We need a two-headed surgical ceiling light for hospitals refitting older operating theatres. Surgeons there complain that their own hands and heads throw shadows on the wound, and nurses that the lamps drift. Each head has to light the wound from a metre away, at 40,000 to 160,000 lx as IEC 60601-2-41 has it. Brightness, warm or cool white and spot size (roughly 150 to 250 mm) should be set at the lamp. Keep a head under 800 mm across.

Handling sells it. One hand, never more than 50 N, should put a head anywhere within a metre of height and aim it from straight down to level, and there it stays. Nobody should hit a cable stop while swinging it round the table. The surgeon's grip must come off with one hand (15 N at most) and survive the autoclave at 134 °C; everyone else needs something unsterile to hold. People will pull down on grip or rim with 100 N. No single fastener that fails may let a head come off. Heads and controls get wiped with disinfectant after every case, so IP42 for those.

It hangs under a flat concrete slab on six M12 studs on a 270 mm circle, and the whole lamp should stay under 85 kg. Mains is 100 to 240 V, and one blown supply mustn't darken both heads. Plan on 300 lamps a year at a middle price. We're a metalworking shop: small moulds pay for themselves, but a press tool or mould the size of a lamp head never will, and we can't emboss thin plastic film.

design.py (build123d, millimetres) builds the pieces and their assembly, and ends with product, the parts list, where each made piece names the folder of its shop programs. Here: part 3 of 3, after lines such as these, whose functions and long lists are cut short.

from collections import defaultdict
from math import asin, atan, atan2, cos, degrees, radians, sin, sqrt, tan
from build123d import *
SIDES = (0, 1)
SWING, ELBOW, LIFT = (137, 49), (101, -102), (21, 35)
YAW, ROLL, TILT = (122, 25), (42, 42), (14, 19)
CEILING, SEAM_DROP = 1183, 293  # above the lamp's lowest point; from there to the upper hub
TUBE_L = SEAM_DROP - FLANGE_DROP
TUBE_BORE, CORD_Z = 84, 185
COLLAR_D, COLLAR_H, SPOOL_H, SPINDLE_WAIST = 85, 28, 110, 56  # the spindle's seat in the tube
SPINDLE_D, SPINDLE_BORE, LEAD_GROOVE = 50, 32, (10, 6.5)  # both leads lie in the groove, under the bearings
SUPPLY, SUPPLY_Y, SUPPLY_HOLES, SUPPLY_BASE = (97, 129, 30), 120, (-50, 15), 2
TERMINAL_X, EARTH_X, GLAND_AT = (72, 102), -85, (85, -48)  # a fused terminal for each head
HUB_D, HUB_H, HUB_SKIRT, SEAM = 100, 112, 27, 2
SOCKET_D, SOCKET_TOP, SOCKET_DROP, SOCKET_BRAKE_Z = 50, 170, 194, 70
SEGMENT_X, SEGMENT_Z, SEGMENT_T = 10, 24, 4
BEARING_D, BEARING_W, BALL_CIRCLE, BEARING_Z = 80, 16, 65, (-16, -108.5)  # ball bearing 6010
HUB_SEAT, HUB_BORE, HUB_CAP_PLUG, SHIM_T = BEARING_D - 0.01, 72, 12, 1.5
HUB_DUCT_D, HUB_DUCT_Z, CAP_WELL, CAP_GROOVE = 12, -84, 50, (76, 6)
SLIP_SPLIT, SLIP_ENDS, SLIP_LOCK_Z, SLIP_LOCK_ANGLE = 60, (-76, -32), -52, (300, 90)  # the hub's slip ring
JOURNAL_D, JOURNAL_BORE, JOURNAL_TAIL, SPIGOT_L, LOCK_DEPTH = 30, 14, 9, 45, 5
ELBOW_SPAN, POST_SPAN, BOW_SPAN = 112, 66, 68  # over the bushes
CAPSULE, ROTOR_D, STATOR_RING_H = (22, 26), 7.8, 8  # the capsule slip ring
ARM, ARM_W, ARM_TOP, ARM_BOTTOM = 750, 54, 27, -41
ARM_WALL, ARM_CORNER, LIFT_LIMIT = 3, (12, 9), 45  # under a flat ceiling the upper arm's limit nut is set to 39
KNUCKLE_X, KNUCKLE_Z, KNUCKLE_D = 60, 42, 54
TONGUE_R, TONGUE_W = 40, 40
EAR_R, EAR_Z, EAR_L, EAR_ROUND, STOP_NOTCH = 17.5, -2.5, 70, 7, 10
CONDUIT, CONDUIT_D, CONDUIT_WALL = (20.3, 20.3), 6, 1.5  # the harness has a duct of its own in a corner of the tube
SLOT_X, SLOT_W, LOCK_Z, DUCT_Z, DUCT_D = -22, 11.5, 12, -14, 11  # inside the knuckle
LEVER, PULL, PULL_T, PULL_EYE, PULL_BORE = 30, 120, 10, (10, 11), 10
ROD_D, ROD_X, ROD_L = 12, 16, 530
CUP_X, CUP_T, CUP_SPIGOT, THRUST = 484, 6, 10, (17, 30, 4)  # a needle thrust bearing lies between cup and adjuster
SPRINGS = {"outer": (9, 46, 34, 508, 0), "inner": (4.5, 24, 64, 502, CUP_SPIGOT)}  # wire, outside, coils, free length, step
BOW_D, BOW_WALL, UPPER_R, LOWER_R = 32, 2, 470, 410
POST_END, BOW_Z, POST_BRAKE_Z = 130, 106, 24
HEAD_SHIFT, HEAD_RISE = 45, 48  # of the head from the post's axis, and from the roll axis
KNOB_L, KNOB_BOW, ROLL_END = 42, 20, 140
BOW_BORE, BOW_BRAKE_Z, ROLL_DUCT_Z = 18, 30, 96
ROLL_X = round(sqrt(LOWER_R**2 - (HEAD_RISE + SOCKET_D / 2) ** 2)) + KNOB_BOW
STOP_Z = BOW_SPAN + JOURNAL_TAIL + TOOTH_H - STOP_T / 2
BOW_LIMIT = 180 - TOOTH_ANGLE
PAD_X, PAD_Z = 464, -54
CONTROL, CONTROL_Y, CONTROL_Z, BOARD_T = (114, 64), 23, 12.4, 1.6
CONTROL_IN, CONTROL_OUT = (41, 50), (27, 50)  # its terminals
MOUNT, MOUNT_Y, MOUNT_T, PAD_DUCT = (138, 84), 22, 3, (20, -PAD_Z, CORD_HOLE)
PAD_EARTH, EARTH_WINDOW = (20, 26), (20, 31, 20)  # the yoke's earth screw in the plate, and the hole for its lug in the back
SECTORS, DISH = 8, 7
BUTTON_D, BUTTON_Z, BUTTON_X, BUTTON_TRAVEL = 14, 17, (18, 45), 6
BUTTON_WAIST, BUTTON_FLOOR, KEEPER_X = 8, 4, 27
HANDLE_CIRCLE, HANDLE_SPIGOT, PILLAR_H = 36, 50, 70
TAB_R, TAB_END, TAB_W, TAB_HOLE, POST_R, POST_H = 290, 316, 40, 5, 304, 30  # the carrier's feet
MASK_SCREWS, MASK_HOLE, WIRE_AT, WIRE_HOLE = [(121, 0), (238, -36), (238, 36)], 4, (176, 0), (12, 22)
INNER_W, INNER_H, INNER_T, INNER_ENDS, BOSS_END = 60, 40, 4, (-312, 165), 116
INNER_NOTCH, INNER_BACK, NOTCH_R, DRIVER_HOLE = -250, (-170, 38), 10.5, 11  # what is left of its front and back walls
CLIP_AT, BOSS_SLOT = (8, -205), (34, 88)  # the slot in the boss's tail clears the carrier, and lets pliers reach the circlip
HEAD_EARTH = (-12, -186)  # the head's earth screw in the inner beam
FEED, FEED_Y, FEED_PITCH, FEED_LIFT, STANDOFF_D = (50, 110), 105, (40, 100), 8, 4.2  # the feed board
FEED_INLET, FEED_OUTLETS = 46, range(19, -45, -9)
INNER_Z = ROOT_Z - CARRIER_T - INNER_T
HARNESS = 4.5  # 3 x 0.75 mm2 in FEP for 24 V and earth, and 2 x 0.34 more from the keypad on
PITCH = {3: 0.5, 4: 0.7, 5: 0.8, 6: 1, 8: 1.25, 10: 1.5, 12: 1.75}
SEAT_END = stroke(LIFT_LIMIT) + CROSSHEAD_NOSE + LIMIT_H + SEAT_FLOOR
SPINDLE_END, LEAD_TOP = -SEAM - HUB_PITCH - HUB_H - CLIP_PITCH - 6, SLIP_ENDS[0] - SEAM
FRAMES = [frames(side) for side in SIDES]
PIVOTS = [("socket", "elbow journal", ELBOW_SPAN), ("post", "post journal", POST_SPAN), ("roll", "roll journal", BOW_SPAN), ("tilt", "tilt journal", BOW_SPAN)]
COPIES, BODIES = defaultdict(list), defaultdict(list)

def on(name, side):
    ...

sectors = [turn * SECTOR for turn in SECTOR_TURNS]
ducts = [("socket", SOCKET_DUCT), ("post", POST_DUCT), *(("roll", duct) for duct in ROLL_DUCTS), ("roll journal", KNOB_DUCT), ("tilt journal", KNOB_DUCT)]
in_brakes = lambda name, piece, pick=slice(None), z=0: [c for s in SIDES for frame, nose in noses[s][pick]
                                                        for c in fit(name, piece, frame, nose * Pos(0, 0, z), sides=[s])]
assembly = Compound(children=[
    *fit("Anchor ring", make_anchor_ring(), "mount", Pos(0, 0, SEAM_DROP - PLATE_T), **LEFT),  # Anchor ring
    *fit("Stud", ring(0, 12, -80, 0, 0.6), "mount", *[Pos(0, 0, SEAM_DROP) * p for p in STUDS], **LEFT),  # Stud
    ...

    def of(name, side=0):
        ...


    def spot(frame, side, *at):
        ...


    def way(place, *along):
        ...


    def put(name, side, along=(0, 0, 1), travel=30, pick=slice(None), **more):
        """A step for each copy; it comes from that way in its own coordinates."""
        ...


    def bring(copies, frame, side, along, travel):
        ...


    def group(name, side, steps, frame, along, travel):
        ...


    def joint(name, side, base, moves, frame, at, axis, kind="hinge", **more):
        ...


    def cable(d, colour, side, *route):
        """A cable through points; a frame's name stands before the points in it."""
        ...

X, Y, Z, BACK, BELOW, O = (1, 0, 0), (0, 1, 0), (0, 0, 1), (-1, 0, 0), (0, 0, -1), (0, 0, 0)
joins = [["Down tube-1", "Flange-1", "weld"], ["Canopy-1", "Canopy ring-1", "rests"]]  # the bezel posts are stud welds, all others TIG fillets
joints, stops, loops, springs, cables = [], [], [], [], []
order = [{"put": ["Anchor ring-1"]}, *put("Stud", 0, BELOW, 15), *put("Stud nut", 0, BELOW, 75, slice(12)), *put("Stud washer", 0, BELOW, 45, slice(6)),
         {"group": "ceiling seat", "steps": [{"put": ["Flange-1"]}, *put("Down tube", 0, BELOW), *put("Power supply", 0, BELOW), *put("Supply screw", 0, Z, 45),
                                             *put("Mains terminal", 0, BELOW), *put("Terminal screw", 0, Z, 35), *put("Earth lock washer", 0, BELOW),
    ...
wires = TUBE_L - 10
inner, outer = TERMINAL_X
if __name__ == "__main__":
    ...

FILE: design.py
    cables += [cable(8, "grey", 0, "mount", (*GLAND_AT, SEAM_DROP), (*GLAND_AT, wires), (*GLAND_AT, wires - 12), (inner + 4, -30, wires - 24),
                     (inner, -12, wires - 8)),
               cable(3, "green", 0, "mount", (inner, 12, wires - 8), *[(x, y, wires - 29) for x, y in ((62, 0), (45, -45), (0, -66), (-65, -35))], (EARTH_X, -24, wires),
                     (EARTH_X, -12, TUBE_L - 1.5)),
               *(cable(2.5, colour, 0, "mount", (inner + 8, y, wires - 8), ((inner + outer) / 2, y, wires - 16), (outer - 8, y, wires - 8))
                 for colour, y in (("brown", -8), ("blue", 0), ("green", 8)))]  # mains loops on to the second terminal ahead of both fuses

    for s in SIDES:
        one = lambda name, k=0: of(name, s)[k]
        (hub, beam), coil = (("Upper hub", "Upper beam"), ("Lower hub", "Lower beam"))[s], {kind: on(f"{kind} spring", s).capitalize() for kind in SPRINGS}
        housings = [one("Socket"), one("Post"), one("Roll housing"), one("Side bearing")]
        journals = [one("Elbow journal"), one("Post journal"), *of("Bow journal", s)]

        # What is fast
        welds = [(hub, 0, beam), ("Socket", 0, beam), ("Post", 0, "Upper bow"), ("Roll housing", 0, "Upper bow"),
                 ("Keypad plate", 0, "Roll housing"), ("Bow journal", 0, "Lower bow"), ("Bow journal", 1, "Lower bow"),
                 ("Side bearing", 0, "Inner beam"), *(("Bezel post", k, "Bezel") for k in range(SECTORS))]
        joins += [[one(a, k), one(b), "weld"] for a, k, b in welds]
        joins += [[copy, into[k * len(into) // len(of(name, s))], "press"] for name, into in (
            ("Bush", housings), ("Cap", housings[:3] + journals[2:]), ("Rotor sleeve", journals[:2]), ("Slip ring rotor", of("Rotor sleeve", s)),
            ("Grommet", housings[:3] + housings[2:3] + journals[2:]), ("Tube grommet", ["Down tube-1"]),
            ("Pivot bush", of("Knuckle", s)), ("Link pin", of("Knuckle", s)), ("Pull pin", [one("Knuckle")]), ("Link bush", [one("Pull link")]),
            ("Elbow journal", [one("Knuckle")]), ("Post journal", [one("Knuckle", 1)]), ("Crosshead pin", [one("Crosshead")]),
            ("Bearing outer ring", [one(hub)]),
            ("Board standoff", [one("Inner beam")])) for k, copy in enumerate(of(name, s))]
        joins += [[clip, "Spindle-1", "snap"] for clip in of("Hub circlip", s)]
        joins += [[clip, shaft, "snap"] for clip, shaft in zip(of("Circlip", s), journals)]
        joins += [[clip, one("Pivot pin", k // 2), "snap"] for k, clip in enumerate(of("Pivot circlip", s))]
        joins += [[plug, one("Arm tube"), "snap"] for plug in of("Window plug", s)]
        joins += [[one(a), one(b), "glue"] for a, b in (("Membrane", "Keypad front"), ("Overlay", "Membrane"), ("Rim seal", "Front cover"),
                                                        ("Centre seal", "Front cover"), ("Lap seal", "Bezel"), ("Boss seal", "Side bearing"))]  # self-adhesive
        joins += [[one("Spring guide"), one("Spring cup"), "glue"]]  # retaining compound
        joins += [[one("Display"), one("Control board"), "solder"], [one("Pilot lamp"), one("Control board"), "solder"]]

        # What moves. A range is what the joint itself allows: the ceiling or the other arm may end it sooner
        low, high = -LIFT_LIMIT - LIFT[s], LIFT_LIMIT - LIFT[s]
        apart = {"right lift": -LIFT_LIMIT - LIFT[1], "left elbow": -ELBOW[0]}
        joints += [
            joint("swivel", s, "frame", "swivel", "swivel", O, Z, after=apart, holds_by=[one("Brake pad", 7), one("Brake drum")]),
            joint("elbow", s, "swivel", "elbow", "socket", O, Z, after={on("lift", s): low}, holds_by=[one("Brake pad"), journals[0]]),
            joint("lift", s, "elbow", "arm", "elbow", O, (0, -1, 0), range=[low, high], holds_by=[one("Brake pad", 6), one("Crosshead")]),
            joint("wrist", s, "arm", "wrist", "wrist", O, Y),
            joint("link", s, "elbow", "link", "link", O, Y),
            joint("pull", s, "elbow", "pull", "pull", O, Y),
            joint("rod", s, "arm", "rod", "rod", O, X, "slide"),
            joint("yaw", s, "wrist", "yoke", "yoke", O, Z, holds_by=[one("Brake pad", 1), journals[1]]),
            joint("roll", s, "yoke", "bow", "roll", O, Z, range=[-BOW_LIMIT - ROLL[s], BOW_LIMIT - ROLL[s]], holds_by=[one("Brake pad", 4), journals[2]]),
            joint("tilt", s, "bow", "head", "tilt", O, Z, range=[-BOW_LIMIT - TILT[s], BOW_LIMIT - TILT[s]], holds_by=[one("Brake pad", 5), journals[3]]),
            joint("button", s, "head", "button", "button", O, BELOW, "slide", range=[0, BUTTON_TRAVEL]),
            joint("sleeve", s, "head", "sleeve", "head", O, Z, "slide", range=[0, 110], comes_out=True, after={on("button", s): BUTTON_TRAVEL},
                  holds_by=[one("Button"), one("Sleeve")])]
        stops += [{"joint": on("lift", s), "at": at, "between": [one(a), one(b)]}
                  for at, a, b in ((low, "Arm tube", "Link pin"), (high, "Limit nut", "Spring seat"))]
        stops += [{"joint": on(name, s), "at": end * BOW_LIMIT - posed, "between": [one("Stop ring", k), journals[2 + k]]}
                  for k, (name, posed) in enumerate((("roll", ROLL[s]), ("tilt", TILT[s]))) for end in (-1, 1)]
        stops += [{"joint": on("button", s), "at": at, "between": [one("Button"), one("Keeper screw")]} for at in (0, BUTTON_TRAVEL)]
        loops += [{"between": [on(a, s), on(b, s)], "at": spot(a, s, x, 0, 0), "axis": way(FRAMES[s][a][1], *Y)}
                  for a, b, x in (("link", "wrist", ARM), ("pull", "rod", PULL))]
        springs += [{"copy": one(coil[kind]), "from": [on("arm", s), spot("arm", s, SEAT_END, 0, 0)],
                     "to": [on("rod", s), spot("rod", s, CUP_X - SPRINGS[kind][4], 0, 0)]} for kind in SPRINGS]
        springs += [{"copy": one("Button spring"), "from": [on("head", s), spot("button", s, 0, 0, BUTTON_FLOOR)],
                     "to": [on("button", s), spot("button", s, 0, 0, BUTTON_X[0])]}]

        # Mains to the supply; 24 V through the slip rings to the keypad, on to the feed board and the eight sectors
        hand, arc = 1 - 2 * s, lambda radius, z, up: [(radius * sin(radians(a)), 0, z + up * radius * cos(radians(a))) for a in range(5, 80, 12)]
        duct = [(-KNUCKLE_X, 0, -3), (3 - KNUCKLE_X, 0, DUCT_Z + 3), (12 - KNUCKLE_X, 0, DUCT_Z), (SLOT_X, 0, DUCT_Z)]
        pad = PAD_X + PAD_DUCT[0] + HEAD_SHIFT - ROLL_X
        knob = [(0, 0, STOP_Z), (0, 0, -8), (7, 0, 3 - KNOB_BOW), (SOCKET_D / 2, 0, -KNOB_BOW)]
        sockets, capsule = INNER_Z - FEED_LIFT - BOARD_T - 7, JOURNAL_TAIL + 1 + CAPSULE[1]
        lead, groove = 2.4 * hand, SPINDLE_D / 2 - LEAD_GROOVE[1] + HARNESS / 2
        conduit = [(TONGUE_R + 2, 2, -3), (54, 13, 5), (EAR_L - 6, CONDUIT[0] - 0.5, CONDUIT[1] - 3), (EAR_L + 2, *CONDUIT), (EAR_L + 20, *CONDUIT)]
        cables += [cable(2.5, colour, s, "mount", (TERMINAL_X[s] + d, 22 * hand, wires), (TERMINAL_X[s] + d, 32 * hand, wires - 2),
                         (TERMINAL_X[s] + d, (70 + d) * hand, wires - 8), (SUPPLY[0] / 2, (80 + d) * hand, wires - 5))
                   for colour, d in (("brown", -5), ("blue", 0), ("green", 5))]
        harness = (
            ("mount", (-SUPPLY[0] / 2, 80 * hand, wires - 5), (-62, 80 * hand, wires - 16), (-52, 80 * hand, wires - 33), (-20, 78 * hand, CORD_Z), (0, 58 * hand, CORD_Z),
             (0, 35 * hand, CORD_Z), (lead, 0, SPOOL_H + 5), (lead, 0, 20), (lead, 0, SPINDLE_END + 6), (lead, 10, SPINDLE_END - 7),
             (lead, groove, SPINDLE_END), (lead, groove, SPINDLE_END + 6), "spindle", (lead, groove, BEARING_Z[1] + BEARING_W - 4),
             (lead, groove, BEARING_Z[1] + BEARING_W),
             (lead, groove + 4, HUB_DUCT_Z), (lead, SLIP_SPLIT / 2 - 2, SLIP_ENDS[0])),
            ("swivel", (HUB_BORE / 2 - 3, 0, SLIP_ENDS[0]), (HUB_BORE / 2, 0, HUB_DUCT_Z + 1), (HUB_D / 2, 0, HUB_DUCT_Z), (HUB_D, 0, HUB_DUCT_Z),
             "socket", (-60, 0, SOCKET_TOP - 22), (-16, 0, SOCKET_TOP - 21), (-9, 0, SOCKET_TOP - 17), (-3, 0, ELBOW_SPAN + capsule)),
            ("elbow journal", (0, 0, ELBOW_SPAN + 1), "elbow", *duct, (12, 0, -12), "arm", *conduit, *[(ARM - x, y, z) for x, y, z in conduit[::-1]],
             "wrist", (12, 0, -10), *duct[::-1], "post journal", (0, 0, POST_SPAN + 1)),
            ("post", (0, 0, POST_SPAN + capsule), (6, 0, BOW_Z + 1), (16, 0, BOW_Z), "yoke", *arc(UPPER_R, -BOW_Z - UPPER_R, 1), "roll",
             (-SOCKET_D / 2, 0, ROLL_DUCT_Z), (-8, -6, pad), (0, -18, pad + 2.5),
             "keypad", (PAD_DUCT[0] + 2.5, PAD_DUCT[1], 1), (30, 60, 6), (*CONTROL_IN, CONTROL_Z - 4)),
            ("keypad", (*CONTROL_OUT, CONTROL_Z - 4), (PAD_DUCT[0] - 1, PAD_DUCT[1], 6), (PAD_DUCT[0] - 2.5, PAD_DUCT[1], 0), "roll", (0, -16, pad - 2.5),
             (2, 0, pad - 12), "roll journal", *knob, "bow", *arc(LOWER_R, 0, -1)[::-1],
             "tilt journal", *knob[::-1], "tilt", (0, 0, BOSS_SLOT[1] + 5), "head", *[(0, y, INNER_Z - 1.5 - HARNESS / 2) for y in (INNER_NOTCH - 8, CLIP_AT[1])],
             (0, 0, INNER_Z - 12), (0, FEED_Y - 65, sockets - 8), (0, FEED_Y - FEED_INLET, sockets)))
        cables += [cable(HARNESS, "grey", s, *route) for route in harness]

        # The harness's earth core runs from the flange through the third rings to the yoke and the head, which their bushes insulate
        pad_lug, head_lug = (PAD_EARTH[0], PAD_EARTH[1] + 12, 1.8), (HEAD_EARTH[0], HEAD_EARTH[1] - 12, INNER_Z - 1.8)
        cables += [cable(1.6, "green", s, *route) for route in (
            ("mount", (EARTH_X, -12, TUBE_L - 1.5), (EARTH_X - 8, 20 * hand, wires), *harness[0][2:]),
            (*harness[3][:-2], (PAD_DUCT[0] + 1, PAD_DUCT[1] - 5, 6), pad_lug),
            ("keypad", pad_lug, (PAD_DUCT[0] - 1, PAD_DUCT[1] - 5, 6), *harness[4][3:-3], (0, CLIP_AT[1] + 7, INNER_Z - 4), (-6, CLIP_AT[1] + 9, INNER_Z - 5), head_lug))]
        for k, y in zip((6, 5, 4, 7, 0, 3, 2, 1), FEED_OUTLETS):  # the outlets feed wide and spot sectors in turn
            under, pads = (tuple((sectors[k] * Pos(*WIRE_AT, z)).position) for z in (-22, 0))
            cables.append(cable(3.5, "grey", s, "head", (0, FEED_Y - y, sockets),
                                *[(x if pads[0] > 0 else -x, FEED_Y - y, INNER_Z - INNER_H) for x in (20, 42)], under, pads))

        # Order of assembly; each length of harness is drawn in before its joint is closed
        # Both leads of a hub's slip ring leave its underside: the case's goes into the beam before the lower bearing is pressed in; the core's hangs through
        # that bearing, lies in the spindle's groove while the hub slides on, and is plugged in above the hub cap
        brake = lambda name, first, last: [*put("Brake pad", s, pick=slice(first, last)), *put("Brake spring", s, pick=slice(first, last)),
                                                            *put(name, s)]
        bushes = lambda k: [*put("Bush", s, BELOW, 20, slice(2 * k, 2 * k + 1)), *put("Bush", s, BELOW, 80, slice(2 * k + 1, 2 * k + 2))]
        clips = lambda k: [*put("Tab washer", s, Z, 80, slice(k, k + 1)), *put("Circlip", s, Z, 80, slice(k, k + 1))]
        bond = lambda k: [step for name, along in (("washer", BELOW), ("lug", BELOW), ("screw", Z)) for step in put(f"Bonding {name}", s, along, 45, slice(k, k + 1))]
        path = lambda copies, frame, *moves: [{"put": copies, "path": [way(FRAMES[s][frame][1], *move) for move in moves]}]
        grommet = lambda k, out: path([one("Grommet", k)], ducts[k][0], way(ducts[k][1], 0, 0, -11), (0, 0, out))
        slip_ring = lambda k: [*put("Rotor sleeve", s, Z, 70, slice(k, k + 1)), *put("Stator ring", s, Z, 70, slice(k, k + 1)), *grommet(k, 45),
                               *bring([one("Slip ring rotor", k), one("Slip ring stator", k)], PIVOTS[k][0], s, Z, 70),
                               *put("Stator screw", s, pick=slice(k, k + 1)), *put("Cap", s, Z, 10, slice(k, k + 1))]
        bearing = lambda k, along: bring([one("Bearing inner ring", k), one("Bearing outer ring", k)], "swivel", s, along, 45)
        swivel = [{"put": [one(hub)]}, *put(beam, s, X), *bring([one("Socket")], "socket", s, X, 30), *put("Beam screw", s), *bushes(0),
                  *put("Socket collar", s, BELOW, 50),
                  *bring([one("Hub slip ring core"), one("Hub slip ring case")], "swivel", s, Z, 90), *put("Brake drum", s, Z, 40), *bearing(0, Z), *bearing(1, BELOW)]
        knuckle = lambda k, name: [{"put": [one("Knuckle", k)]}, *put(name, s, Z, 50), *put("Journal screw", s, Z, 70, slice(k, k + 1)),
                                   *put("Pivot bush", s, Z, 15, slice(2 * k, 2 * k + 2))]
        pack = [{"put": [one("Crosshead")]}, *put("Spring rod", s), *put("Limit nut", s, Z, 500), *put("Rod screw", s, pick=slice(2)),
                *group("pull link", s, [{"put": [one("Pull link")]}, *put("Link bush", s, Z, 12)], "pull", BACK, 30), *put("Crosshead pin", s),
                *put("Spring seat", s, Z, 620), *brake("Lift brake screw", 6, 7), *put(coil["inner"], s, Z, 500), *put(coil["outer"], s, Z, 500),
                *group("spring cup", s, [{"put": [one("Spring cup")]}, *put("Spring guide", s, BELOW, 15)], "rod", X, 420),
                *put("Thrust bearing", s, Z, 90), *put("Adjuster", s, Z, 100), *put("Rod screw", s, pick=slice(2, 3)), *put("End nut", s),
                *group("rear knuckle", s, knuckle(0, "Elbow journal"), "elbow", BACK, 60), *put("Pull pin", s, Z, 50)]
        arm = [{"put": [one("Arm tube")]}, *path([one("Parallel link")], "arm", (0, 0, 6), (-ARM - 30, 0, 0)), *group("spring pack", s, pack, "arm", BACK, 730),
               *put("Seat pin", s),
               *group("front knuckle", s, knuckle(1, "Post journal"), "arm", X, 70), *put("Pivot pin", s, Z, 65), *put("Pivot circlip", s, Z, 10),
               *put("Link pin", s, Z, 60), *put("Right cover", s), *put("Left cover", s), *put("Cover screw", s), *put("Window plug", s, Z, 10)]
        keypad = [{"put": [one("Keypad front")]}, *put("Membrane", s), *put("Overlay", s), *put("Keymat", s, BELOW),
                  *group("control unit", s, [{"put": [one("Control board")]}, *put("Display", s), *put("Pilot lamp", s)], "keypad", BELOW, 30),
                  *put("Control screw", s), *put("Keypad gasket", s, BELOW), *put("Keypad back", s, BELOW), *put("Keypad screw", s, pick=slice(4, 6))]
        yoke = [{"put": [one("Upper bow")]}, *put("Post", s, BACK), *put("Roll housing", s, X), *put("Keypad plate", s), *bushes(1), *bushes(2), *bond(0),
                *group("keypad", s, keypad, "keypad", Z, 30), *put("Keypad screw", s, pick=slice(4))]
        bow = [{"put": [one("Lower bow")]}, *put("Bow journal", s, BACK), *grommet(4, -35), *grommet(5, -35), *put("Cap", s, Z, 10, slice(3, 5))]
        panel = [{"put": [one("Carrier")]}]
        for k in range(SECTORS):
            ten = [one(f"{tint} {('lens', 'spot lens')[k % 2]}", k // 2 * count + n) for tint, count in (("Warm", 7), ("Cool", 3)) for n in range(count)]
            out = way(COPIES["Mask"][SECTORS * s + k][2], *Z)
            panel += [{"put": copies, "from": out, "travel": 25} for copies in ([one("LED board", k)], ten, [one("Prism plate", k)], [one("Mask", k)])]
            panel += [{"put": of("Mask screw", s)[3 * k:3 * k + 3], "from": [-v for v in out], "travel": 15}]
        inner = [{"put": [one("Inner beam")]}, *put("Side bearing", s, BELOW, 60), *put("Board standoff", s, BELOW), *bushes(3)[:1],
                 *path([one("Bush", 7)], "tilt", (0, 0, 64), (0, 70, 0)), *put("Boss seal", s, BELOW, 60), *put("Feed board", s, Z, 40), *put("Board screw", s)]
        head = [{"put": [one("Bezel")]}, *put("Bezel post", s), *put("Rim seal", s, BELOW, 70), *put("Front cover", s, BELOW, 70),
                *put("Centre tube", s, BELOW), *group("light panel", s, panel, "head", BELOW, 70), *put("Pillar", s), *put("Lap seal", s, BELOW, 50),
                *put("Centre seal", s), *put("Centre ring", s)]
        handle = [{"put": [one("Handle post")]}, *put("Button spring", s, Z, 45), *put("Button", s), *put("Keeper screw", s)]
        order += [*put("Hub washer", s, BELOW, 250, slice(1)), *group("swivel arm", s, swivel, "swivel", BELOW, 250),
                  *put("Hub washer", s, BELOW, 140, slice(1, 2)), *put("Hub circlip", s, BELOW, 140),
                  *put("Core screw", s), *put("Case screw", s), *put("Drum screw", s), *brake("Hub brake screw", 7, 10),
                  *group("spring arm", s, arm, "socket", BELOW, 130),
                  *put("Safety segment", s, X, 25, aside={one("Socket collar"): [0, 0, SEGMENT_Z + SEGMENT_T]}), *put("Collar screw", s), *clips(0), *slip_ring(0),
                  *group("yoke", s, yoke, "yoke", BELOW, 80), *clips(1), *slip_ring(1),
                  *group("lower bow", s, bow, "roll", BELOW, 90), *clips(2), *put("Stop ring", s, Z, 80, slice(1)), *put("Stop screw", s, pick=slice(1)),
                  *grommet(2, 65), *grommet(3, 50), *put("Cap", s, Z, 10, slice(2, 3)),
                  *group("inner beam", s, inner, "tilt", Z, 90),
                  *[step for name in ("Tab washer", "Circlip", "Stop ring") for step in path(of(name, s)[-1:], "tilt", (0, 0, 50), (0, 70, 0))],
                  *put("Stop screw", s, pick=slice(1, 2)), *put("Cable clip", s, Z, 45), *put("Clip screw", s, Z, 45), *bond(1),
                  *group("head", s, head, "head", Z, 80), *group("handle", s, handle, "head", Z, 70), *put("Handle screw", s, Z, 60),
                  *path([one("Rear shell")], "head", (0, 0, -80), (0, -800, 0)), *put("Shell screw", s), *brake("Brake screw", 0, 6),
                  *put("Sleeve", s, Z, 110, aside={one("Button"): way(FRAMES[s]["button"][1], 0, 0, -BUTTON_TRAVEL)})]
    order += [*put("Hub cap", 1, BELOW), *put("Cap screw", 1)]

    WHITE, PLASTIC, GREY, ZINC, ALU = "#f0f0eb paint", "#f0f0eb plastic", "#85888c paint", "zinc steel", "aluminium"

    MADE = [  # material, finish, pieces
        ("mild steel S235", ZINC, "Anchor ring"),
        ("structural steel S355", WHITE, "Flange, Down tube, Upper hub, Lower hub, Upper beam, Lower beam, Socket, Post, Upper bow, Roll housing, Keypad plate, Lower bow, Bow journal"),
        ("structural steel S355", ZINC, "Parallel link, Pull link, Stop ring"),
        ("alloy steel 42CrMo4", ZINC, "Spindle, Elbow journal, Post journal, Pivot pin, Seat pin"),  # from quenched and tempered bar
        ("free-cutting steel 11SMnPb30", ZINC, "Spring seat, Spring cup, Adjuster, Limit nut"),
        ("free-cutting steel 11SMnPb30", "blackened steel", "Brake screw, Lift brake screw, Hub brake screw"),
        ("structural steel S355", "blackened steel", "Brake drum"),
        ("phenolic laminate", "#6b4226 plastic", "Brake pad"),
        ("spring steel", ZINC, "Left outer spring, Left inner spring, Right outer spring, Right inner spring"),  # chrome-silicon wire, ends ground
        ("stainless steel 304", "steel", "Button spring, Tab washer, Safety segment"),  # the spring of hard-drawn wire
        ("phosphor bronze", "bronze", "Pivot bush, Crosshead"),
        ("brass C260", "brass", "Spring guide"),
        ("aluminium 6061-T6", WHITE, "Canopy ring, Hub cap, Socket collar, Arm tube"),
        ("aluminium 6061-T6", ALU, "Handle post"),
        ("aluminium 6061-T6", GREY, "Side bearing, Inner beam"),
        ("aluminium 6063-T6", "black paint", "Centre tube"),
        ("aluminium A356", WHITE, "Knuckle"),  # heat treated to T6 before it is machined
        ("aluminium 5052-H32", WHITE, "Bezel"),
        ("aluminium 5052-H32", GREY, "Rear shell"),
        ("aluminium 5052-H32", ALU, "Carrier"),
        ("ABS V0", PLASTIC, "Canopy"),
        ("ABS", PLASTIC, "Right cover, Left cover, Keypad back, Keypad front, Centre ring"),
        ("TPE", PLASTIC, "Cap, Window plug"),
        ("PC-ABS V0", "#0a0a0a plastic", "Mask"),
        ("PC", "clear", "Front cover"),
        ("acrylic", "clear", "Prism plate"),
        ("rubber", "clear", "Overlay"),  # self-adhesive polyurethane film, 85 Shore A: it stretches as a key is pressed
        ("PPSU", PLASTIC, "Sleeve"),
        ("acetal (POM)", "black plastic", "Button, Stator ring"),
        ("PET", "#8f9296 plastic", "Membrane"),
        ("silicone", "#34363a plastic", "Keymat"),
        ("foam", PLASTIC, "Keypad gasket"),  # soft closed-cell silicone sponge, drawn at its free thickness
        ("foam", "#d8d8d8 plastic", "Rim seal, Centre seal"),  # closed-cell silicone sponge, drawn at its free thickness
        ("FR4", "green plastic", "Control board, Feed board"),
        ("FR4", "white plastic", "LED board")]
    # The seat pins and the spindle, brake, stop and handle screws go in with thread lock; the end nuts are locked against each other
    STANDARD = {"Stud": "ROD M12x80", "Stud washer": "ISO7089 M12", "Stud nut": "ISO4032 M12", "Supply screw": "ISO7045 M4x10",
                "Terminal screw": "ISO7045 M4x30", "Earth screw": "ISO7045 M4x10", "Mains gland": "GLAND M16", "Spindle screw": "ISO10642 M6x16",
                "Ring screw": "ISO4026 M5x12", "Cap screw": "ISO4026 M5x12", "Beam screw": "ISO7380 M4x8", "Collar screw": "ISO7380 M4x8",
                "Stop screw": "ISO7380 M5x12", "Rod screw": "ISO4026 M5x6", "Stator screw": "ISO4026 M3x14", "Core screw": "ISO4026 M4x4", "Drum screw": "ISO4026 M4x4",
                "Case screw": "ISO4026 M6x12", "Cover screw": "ISO10642 M3x10", "End nut": "ISO4035 M12", "Spring rod": f"ROD M12x{ROD_L}",
                "Keypad screw": "TAPPING 3.5x22", "Control screw": "TAPPING 2.9x9.5",
                "Mask screw": "TAPPING 2.9x13", "Handle screw": "ISO7380 M5x16", "Board standoff": "STANDOFF M3x12",
                "Board screw": "ISO7045 M3x6", "Clip screw": "ISO7045 M3x6", "Bonding screw": "ISO7045 M3x6", "Shell screw": "ISO7380 M4x8"}
    thread = lambda male, d, z0, z1: {"male": male, "d": d, "pitch": PITCH[d], "from": [0, 0, z0], "to": [0, 0, z1]}
    unit = lambda name, material, finish, **more: {"bought": name, "material": material, "finish": finish, **more}
    HUB_SLIP = "thin-section through-bore slip ring 50 x 72, 3 x 10 A"  # made to order by a slip ring maker, as stock ones are wider
    UNITS = {
        "Power supply": unit("medical power supply 100-240 V to 24 V 100 W", "aluminium", ALU, grams=340),
        "Mains terminal": unit("3-way mains terminal block 250 V with fuse T 2 A", "PA6", "grey plastic", grams=30),
        **dict.fromkeys(("Bearing inner ring", "Bearing outer ring"), unit("ball bearing 6010-2RS 50 x 80 x 16", "steel", "steel", grams=130)),
        "Hub slip ring core": unit(HUB_SLIP, "PA6", "black plastic", grams=60,
                                   threads=[{**thread(False, 4, 0, 0), "from": [SLIP_SPLIT / 2, 0, SLIP_LOCK_Z], "to": [SPINDLE_D / 2, 0, SLIP_LOCK_Z]}]),
        "Hub slip ring case": unit(HUB_SLIP, "PA6", "black plastic", grams=70),
        **{name: unit("capsule slip ring 22 mm, 3 x 10 A", "PA6", "black plastic", grams=g) for name, g in (("Slip ring rotor", 3), ("Slip ring stator", 20))},
        "Earth lock washer": unit("toothed lock washer DIN 6797 M4", "steel", ZINC),
        "Earth lug": unit("crimp ring lug M4", "copper", "tin"),
        "Bonding washer": unit("toothed lock washer DIN 6797 M3", "steel", ZINC),
        "Bonding lug": unit("crimp ring lug M3", "copper", "tin"),
        "Hub washer": unit("shim washer DIN 988 50 x 62 x 1.5", "steel", "steel"),
        "Rotor sleeve": unit("silicone tube 7 x 15, 8 long", "silicone", "#d8d8d8 plastic"),
        **dict.fromkeys(("Grommet", "Tube grommet"), unit("push-in cable grommet for a 16 mm hole", "rubber EPDM", "black rubber")),
        "Cable clip": unit("P-clip 4.5 mm", "PA6", "black plastic"),
        **dict.fromkeys(("Lap seal", "Boss seal"), unit("self-adhesive closed-cell foam tape 4 mm", "foam", "#85888c plastic")),
        "Link pin": unit("hardened dowel pin ISO 8734 8 x 55", "steel", "steel"),
        "Pull pin": unit("hardened dowel pin ISO 8734 8 x 40", "steel", "steel"),
        "Thrust bearing": unit("needle thrust bearing AXK 1730 between two washers AS 1730", "steel", "steel", grams=12),
        "Pivot circlip": unit("circlip DIN 471 12 x 1", "spring steel", "blackened steel", flexible=True),
        "Crosshead pin": unit("hardened dowel pin ISO 8734 8 x 26", "steel", "steel"),
        "Link bush": unit("PTFE-lined bush ISO 3547 8 x 10 x 10", "bronze", "#55565a paint"),
        "Journal screw": unit("set screw M6 x 25 with locking patch", "steel", "blackened steel", threads=[thread(True, 6, 0, -25)]),
        "Keeper screw": unit("set screw M4 x 12 with locking patch", "steel", "blackened steel", threads=[thread(True, 4, 0, -12)]),
        "Hub circlip": unit("circlip DIN 471 50 x 2", "spring steel", "blackened steel", flexible=True),
        "Circlip": unit("circlip DIN 471 30 x 1.5", "spring steel", "blackened steel", flexible=True),
        "Bush": unit("flanged PTFE-lined bush ISO 3547 30 x 34 x 16", "bronze", "#55565a paint"),
        "Brake spring": unit("six disc springs DIN 2093 A8, 8 x 4.2 x 0.4", "spring steel", "blackened steel", flexible=True),
        "Bezel post": unit("weld standoff M4 x 30", "aluminium", ALU, threads=[thread(False, 4, 0, POST_H)]),
        "Pillar": unit("hexagon spacer M4 x 70, male and female", "aluminium", ALU,
                       threads=[thread(True, 4, 0, -10), thread(False, 4, PILLAR_H - 12, PILLAR_H)]),
        # The lenses are clear; the tint is that of the LED under each
        **{f"{tint} {kind}": unit(f"LED collimator lens 35 mm, {beam} degrees, {tint.lower()}", "acrylic", colour, grams=7)
           for tint, colour in (("Warm", "#f6d9c8 plastic"), ("Cool", "#dbe3f8 plastic")) for kind, beam in (("lens", 9), ("spot lens", 4))},
        "Display": unit("LCD module 1.5 inch, I2C, 5 V", "glass", "#4a86c5 plastic", grams=12),
        "Pilot lamp": unit("LED 8 mm orange 10 mA", "PC", "#f09a60 plastic", grams=1)}
    pieces = {name: {"folder": name.lower().replace(" ", "_"), "material": material, "finish": finish} for material, finish, names in MADE
              for name in names.split(", ")}
    pieces["Lift brake screw"]["folder"] = "brake_screw"
    pieces |= {name: {"bought": size} for name, size in STANDARD.items()} | UNITS

    product = {
        "name": "Twin-head LED surgical ceiling light", "yearly": 300, "pieces": pieces, "bodies": BODIES, "joins": joins, "joints": joints, "stops": stops,
        "loops": loops, "springs": springs, "cables": cables, "order": order,
        # The IP number is that of the heads and keypads. Fading from the spot sectors to the wide ones opens the light field from 125 to 280
        "spec": {"volts": 230, "watts": 185, "ip": 42, "mates": [["Flange-1", "PCD 270"]],
                 "loads": [{"on": "Handle post-1", "newtons": 100, "way": BELOW}, {"on": "Bezel-1", "newtons": 100, "way": BELOW},
                           {"joint": "left tilt", "newton_metres": 35}, {"joint": "left roll", "newton_metres": 40}]},
        "stands": False, "mounted": ["Anchor ring-1"],
        "show": [{"move": {"left lift": -45, "right lift": -55}, "seconds": 1.5},
                 {"move": {"left roll": 25, "right roll": 25, "left tilt": 15, "right tilt": -30}, "seconds": 1.2}, {"light": True, "seconds": 1},
                 {"move": {"left swivel": 20, "right elbow": 25, "left yaw": 20}, "seconds": 1.3},
                 {"move": dict.fromkeys([on(j, s) for s in SIDES for j in ("swivel", "elbow", "lift", "yaw", "roll", "tilt")], 0), "seconds": 1.5}]}
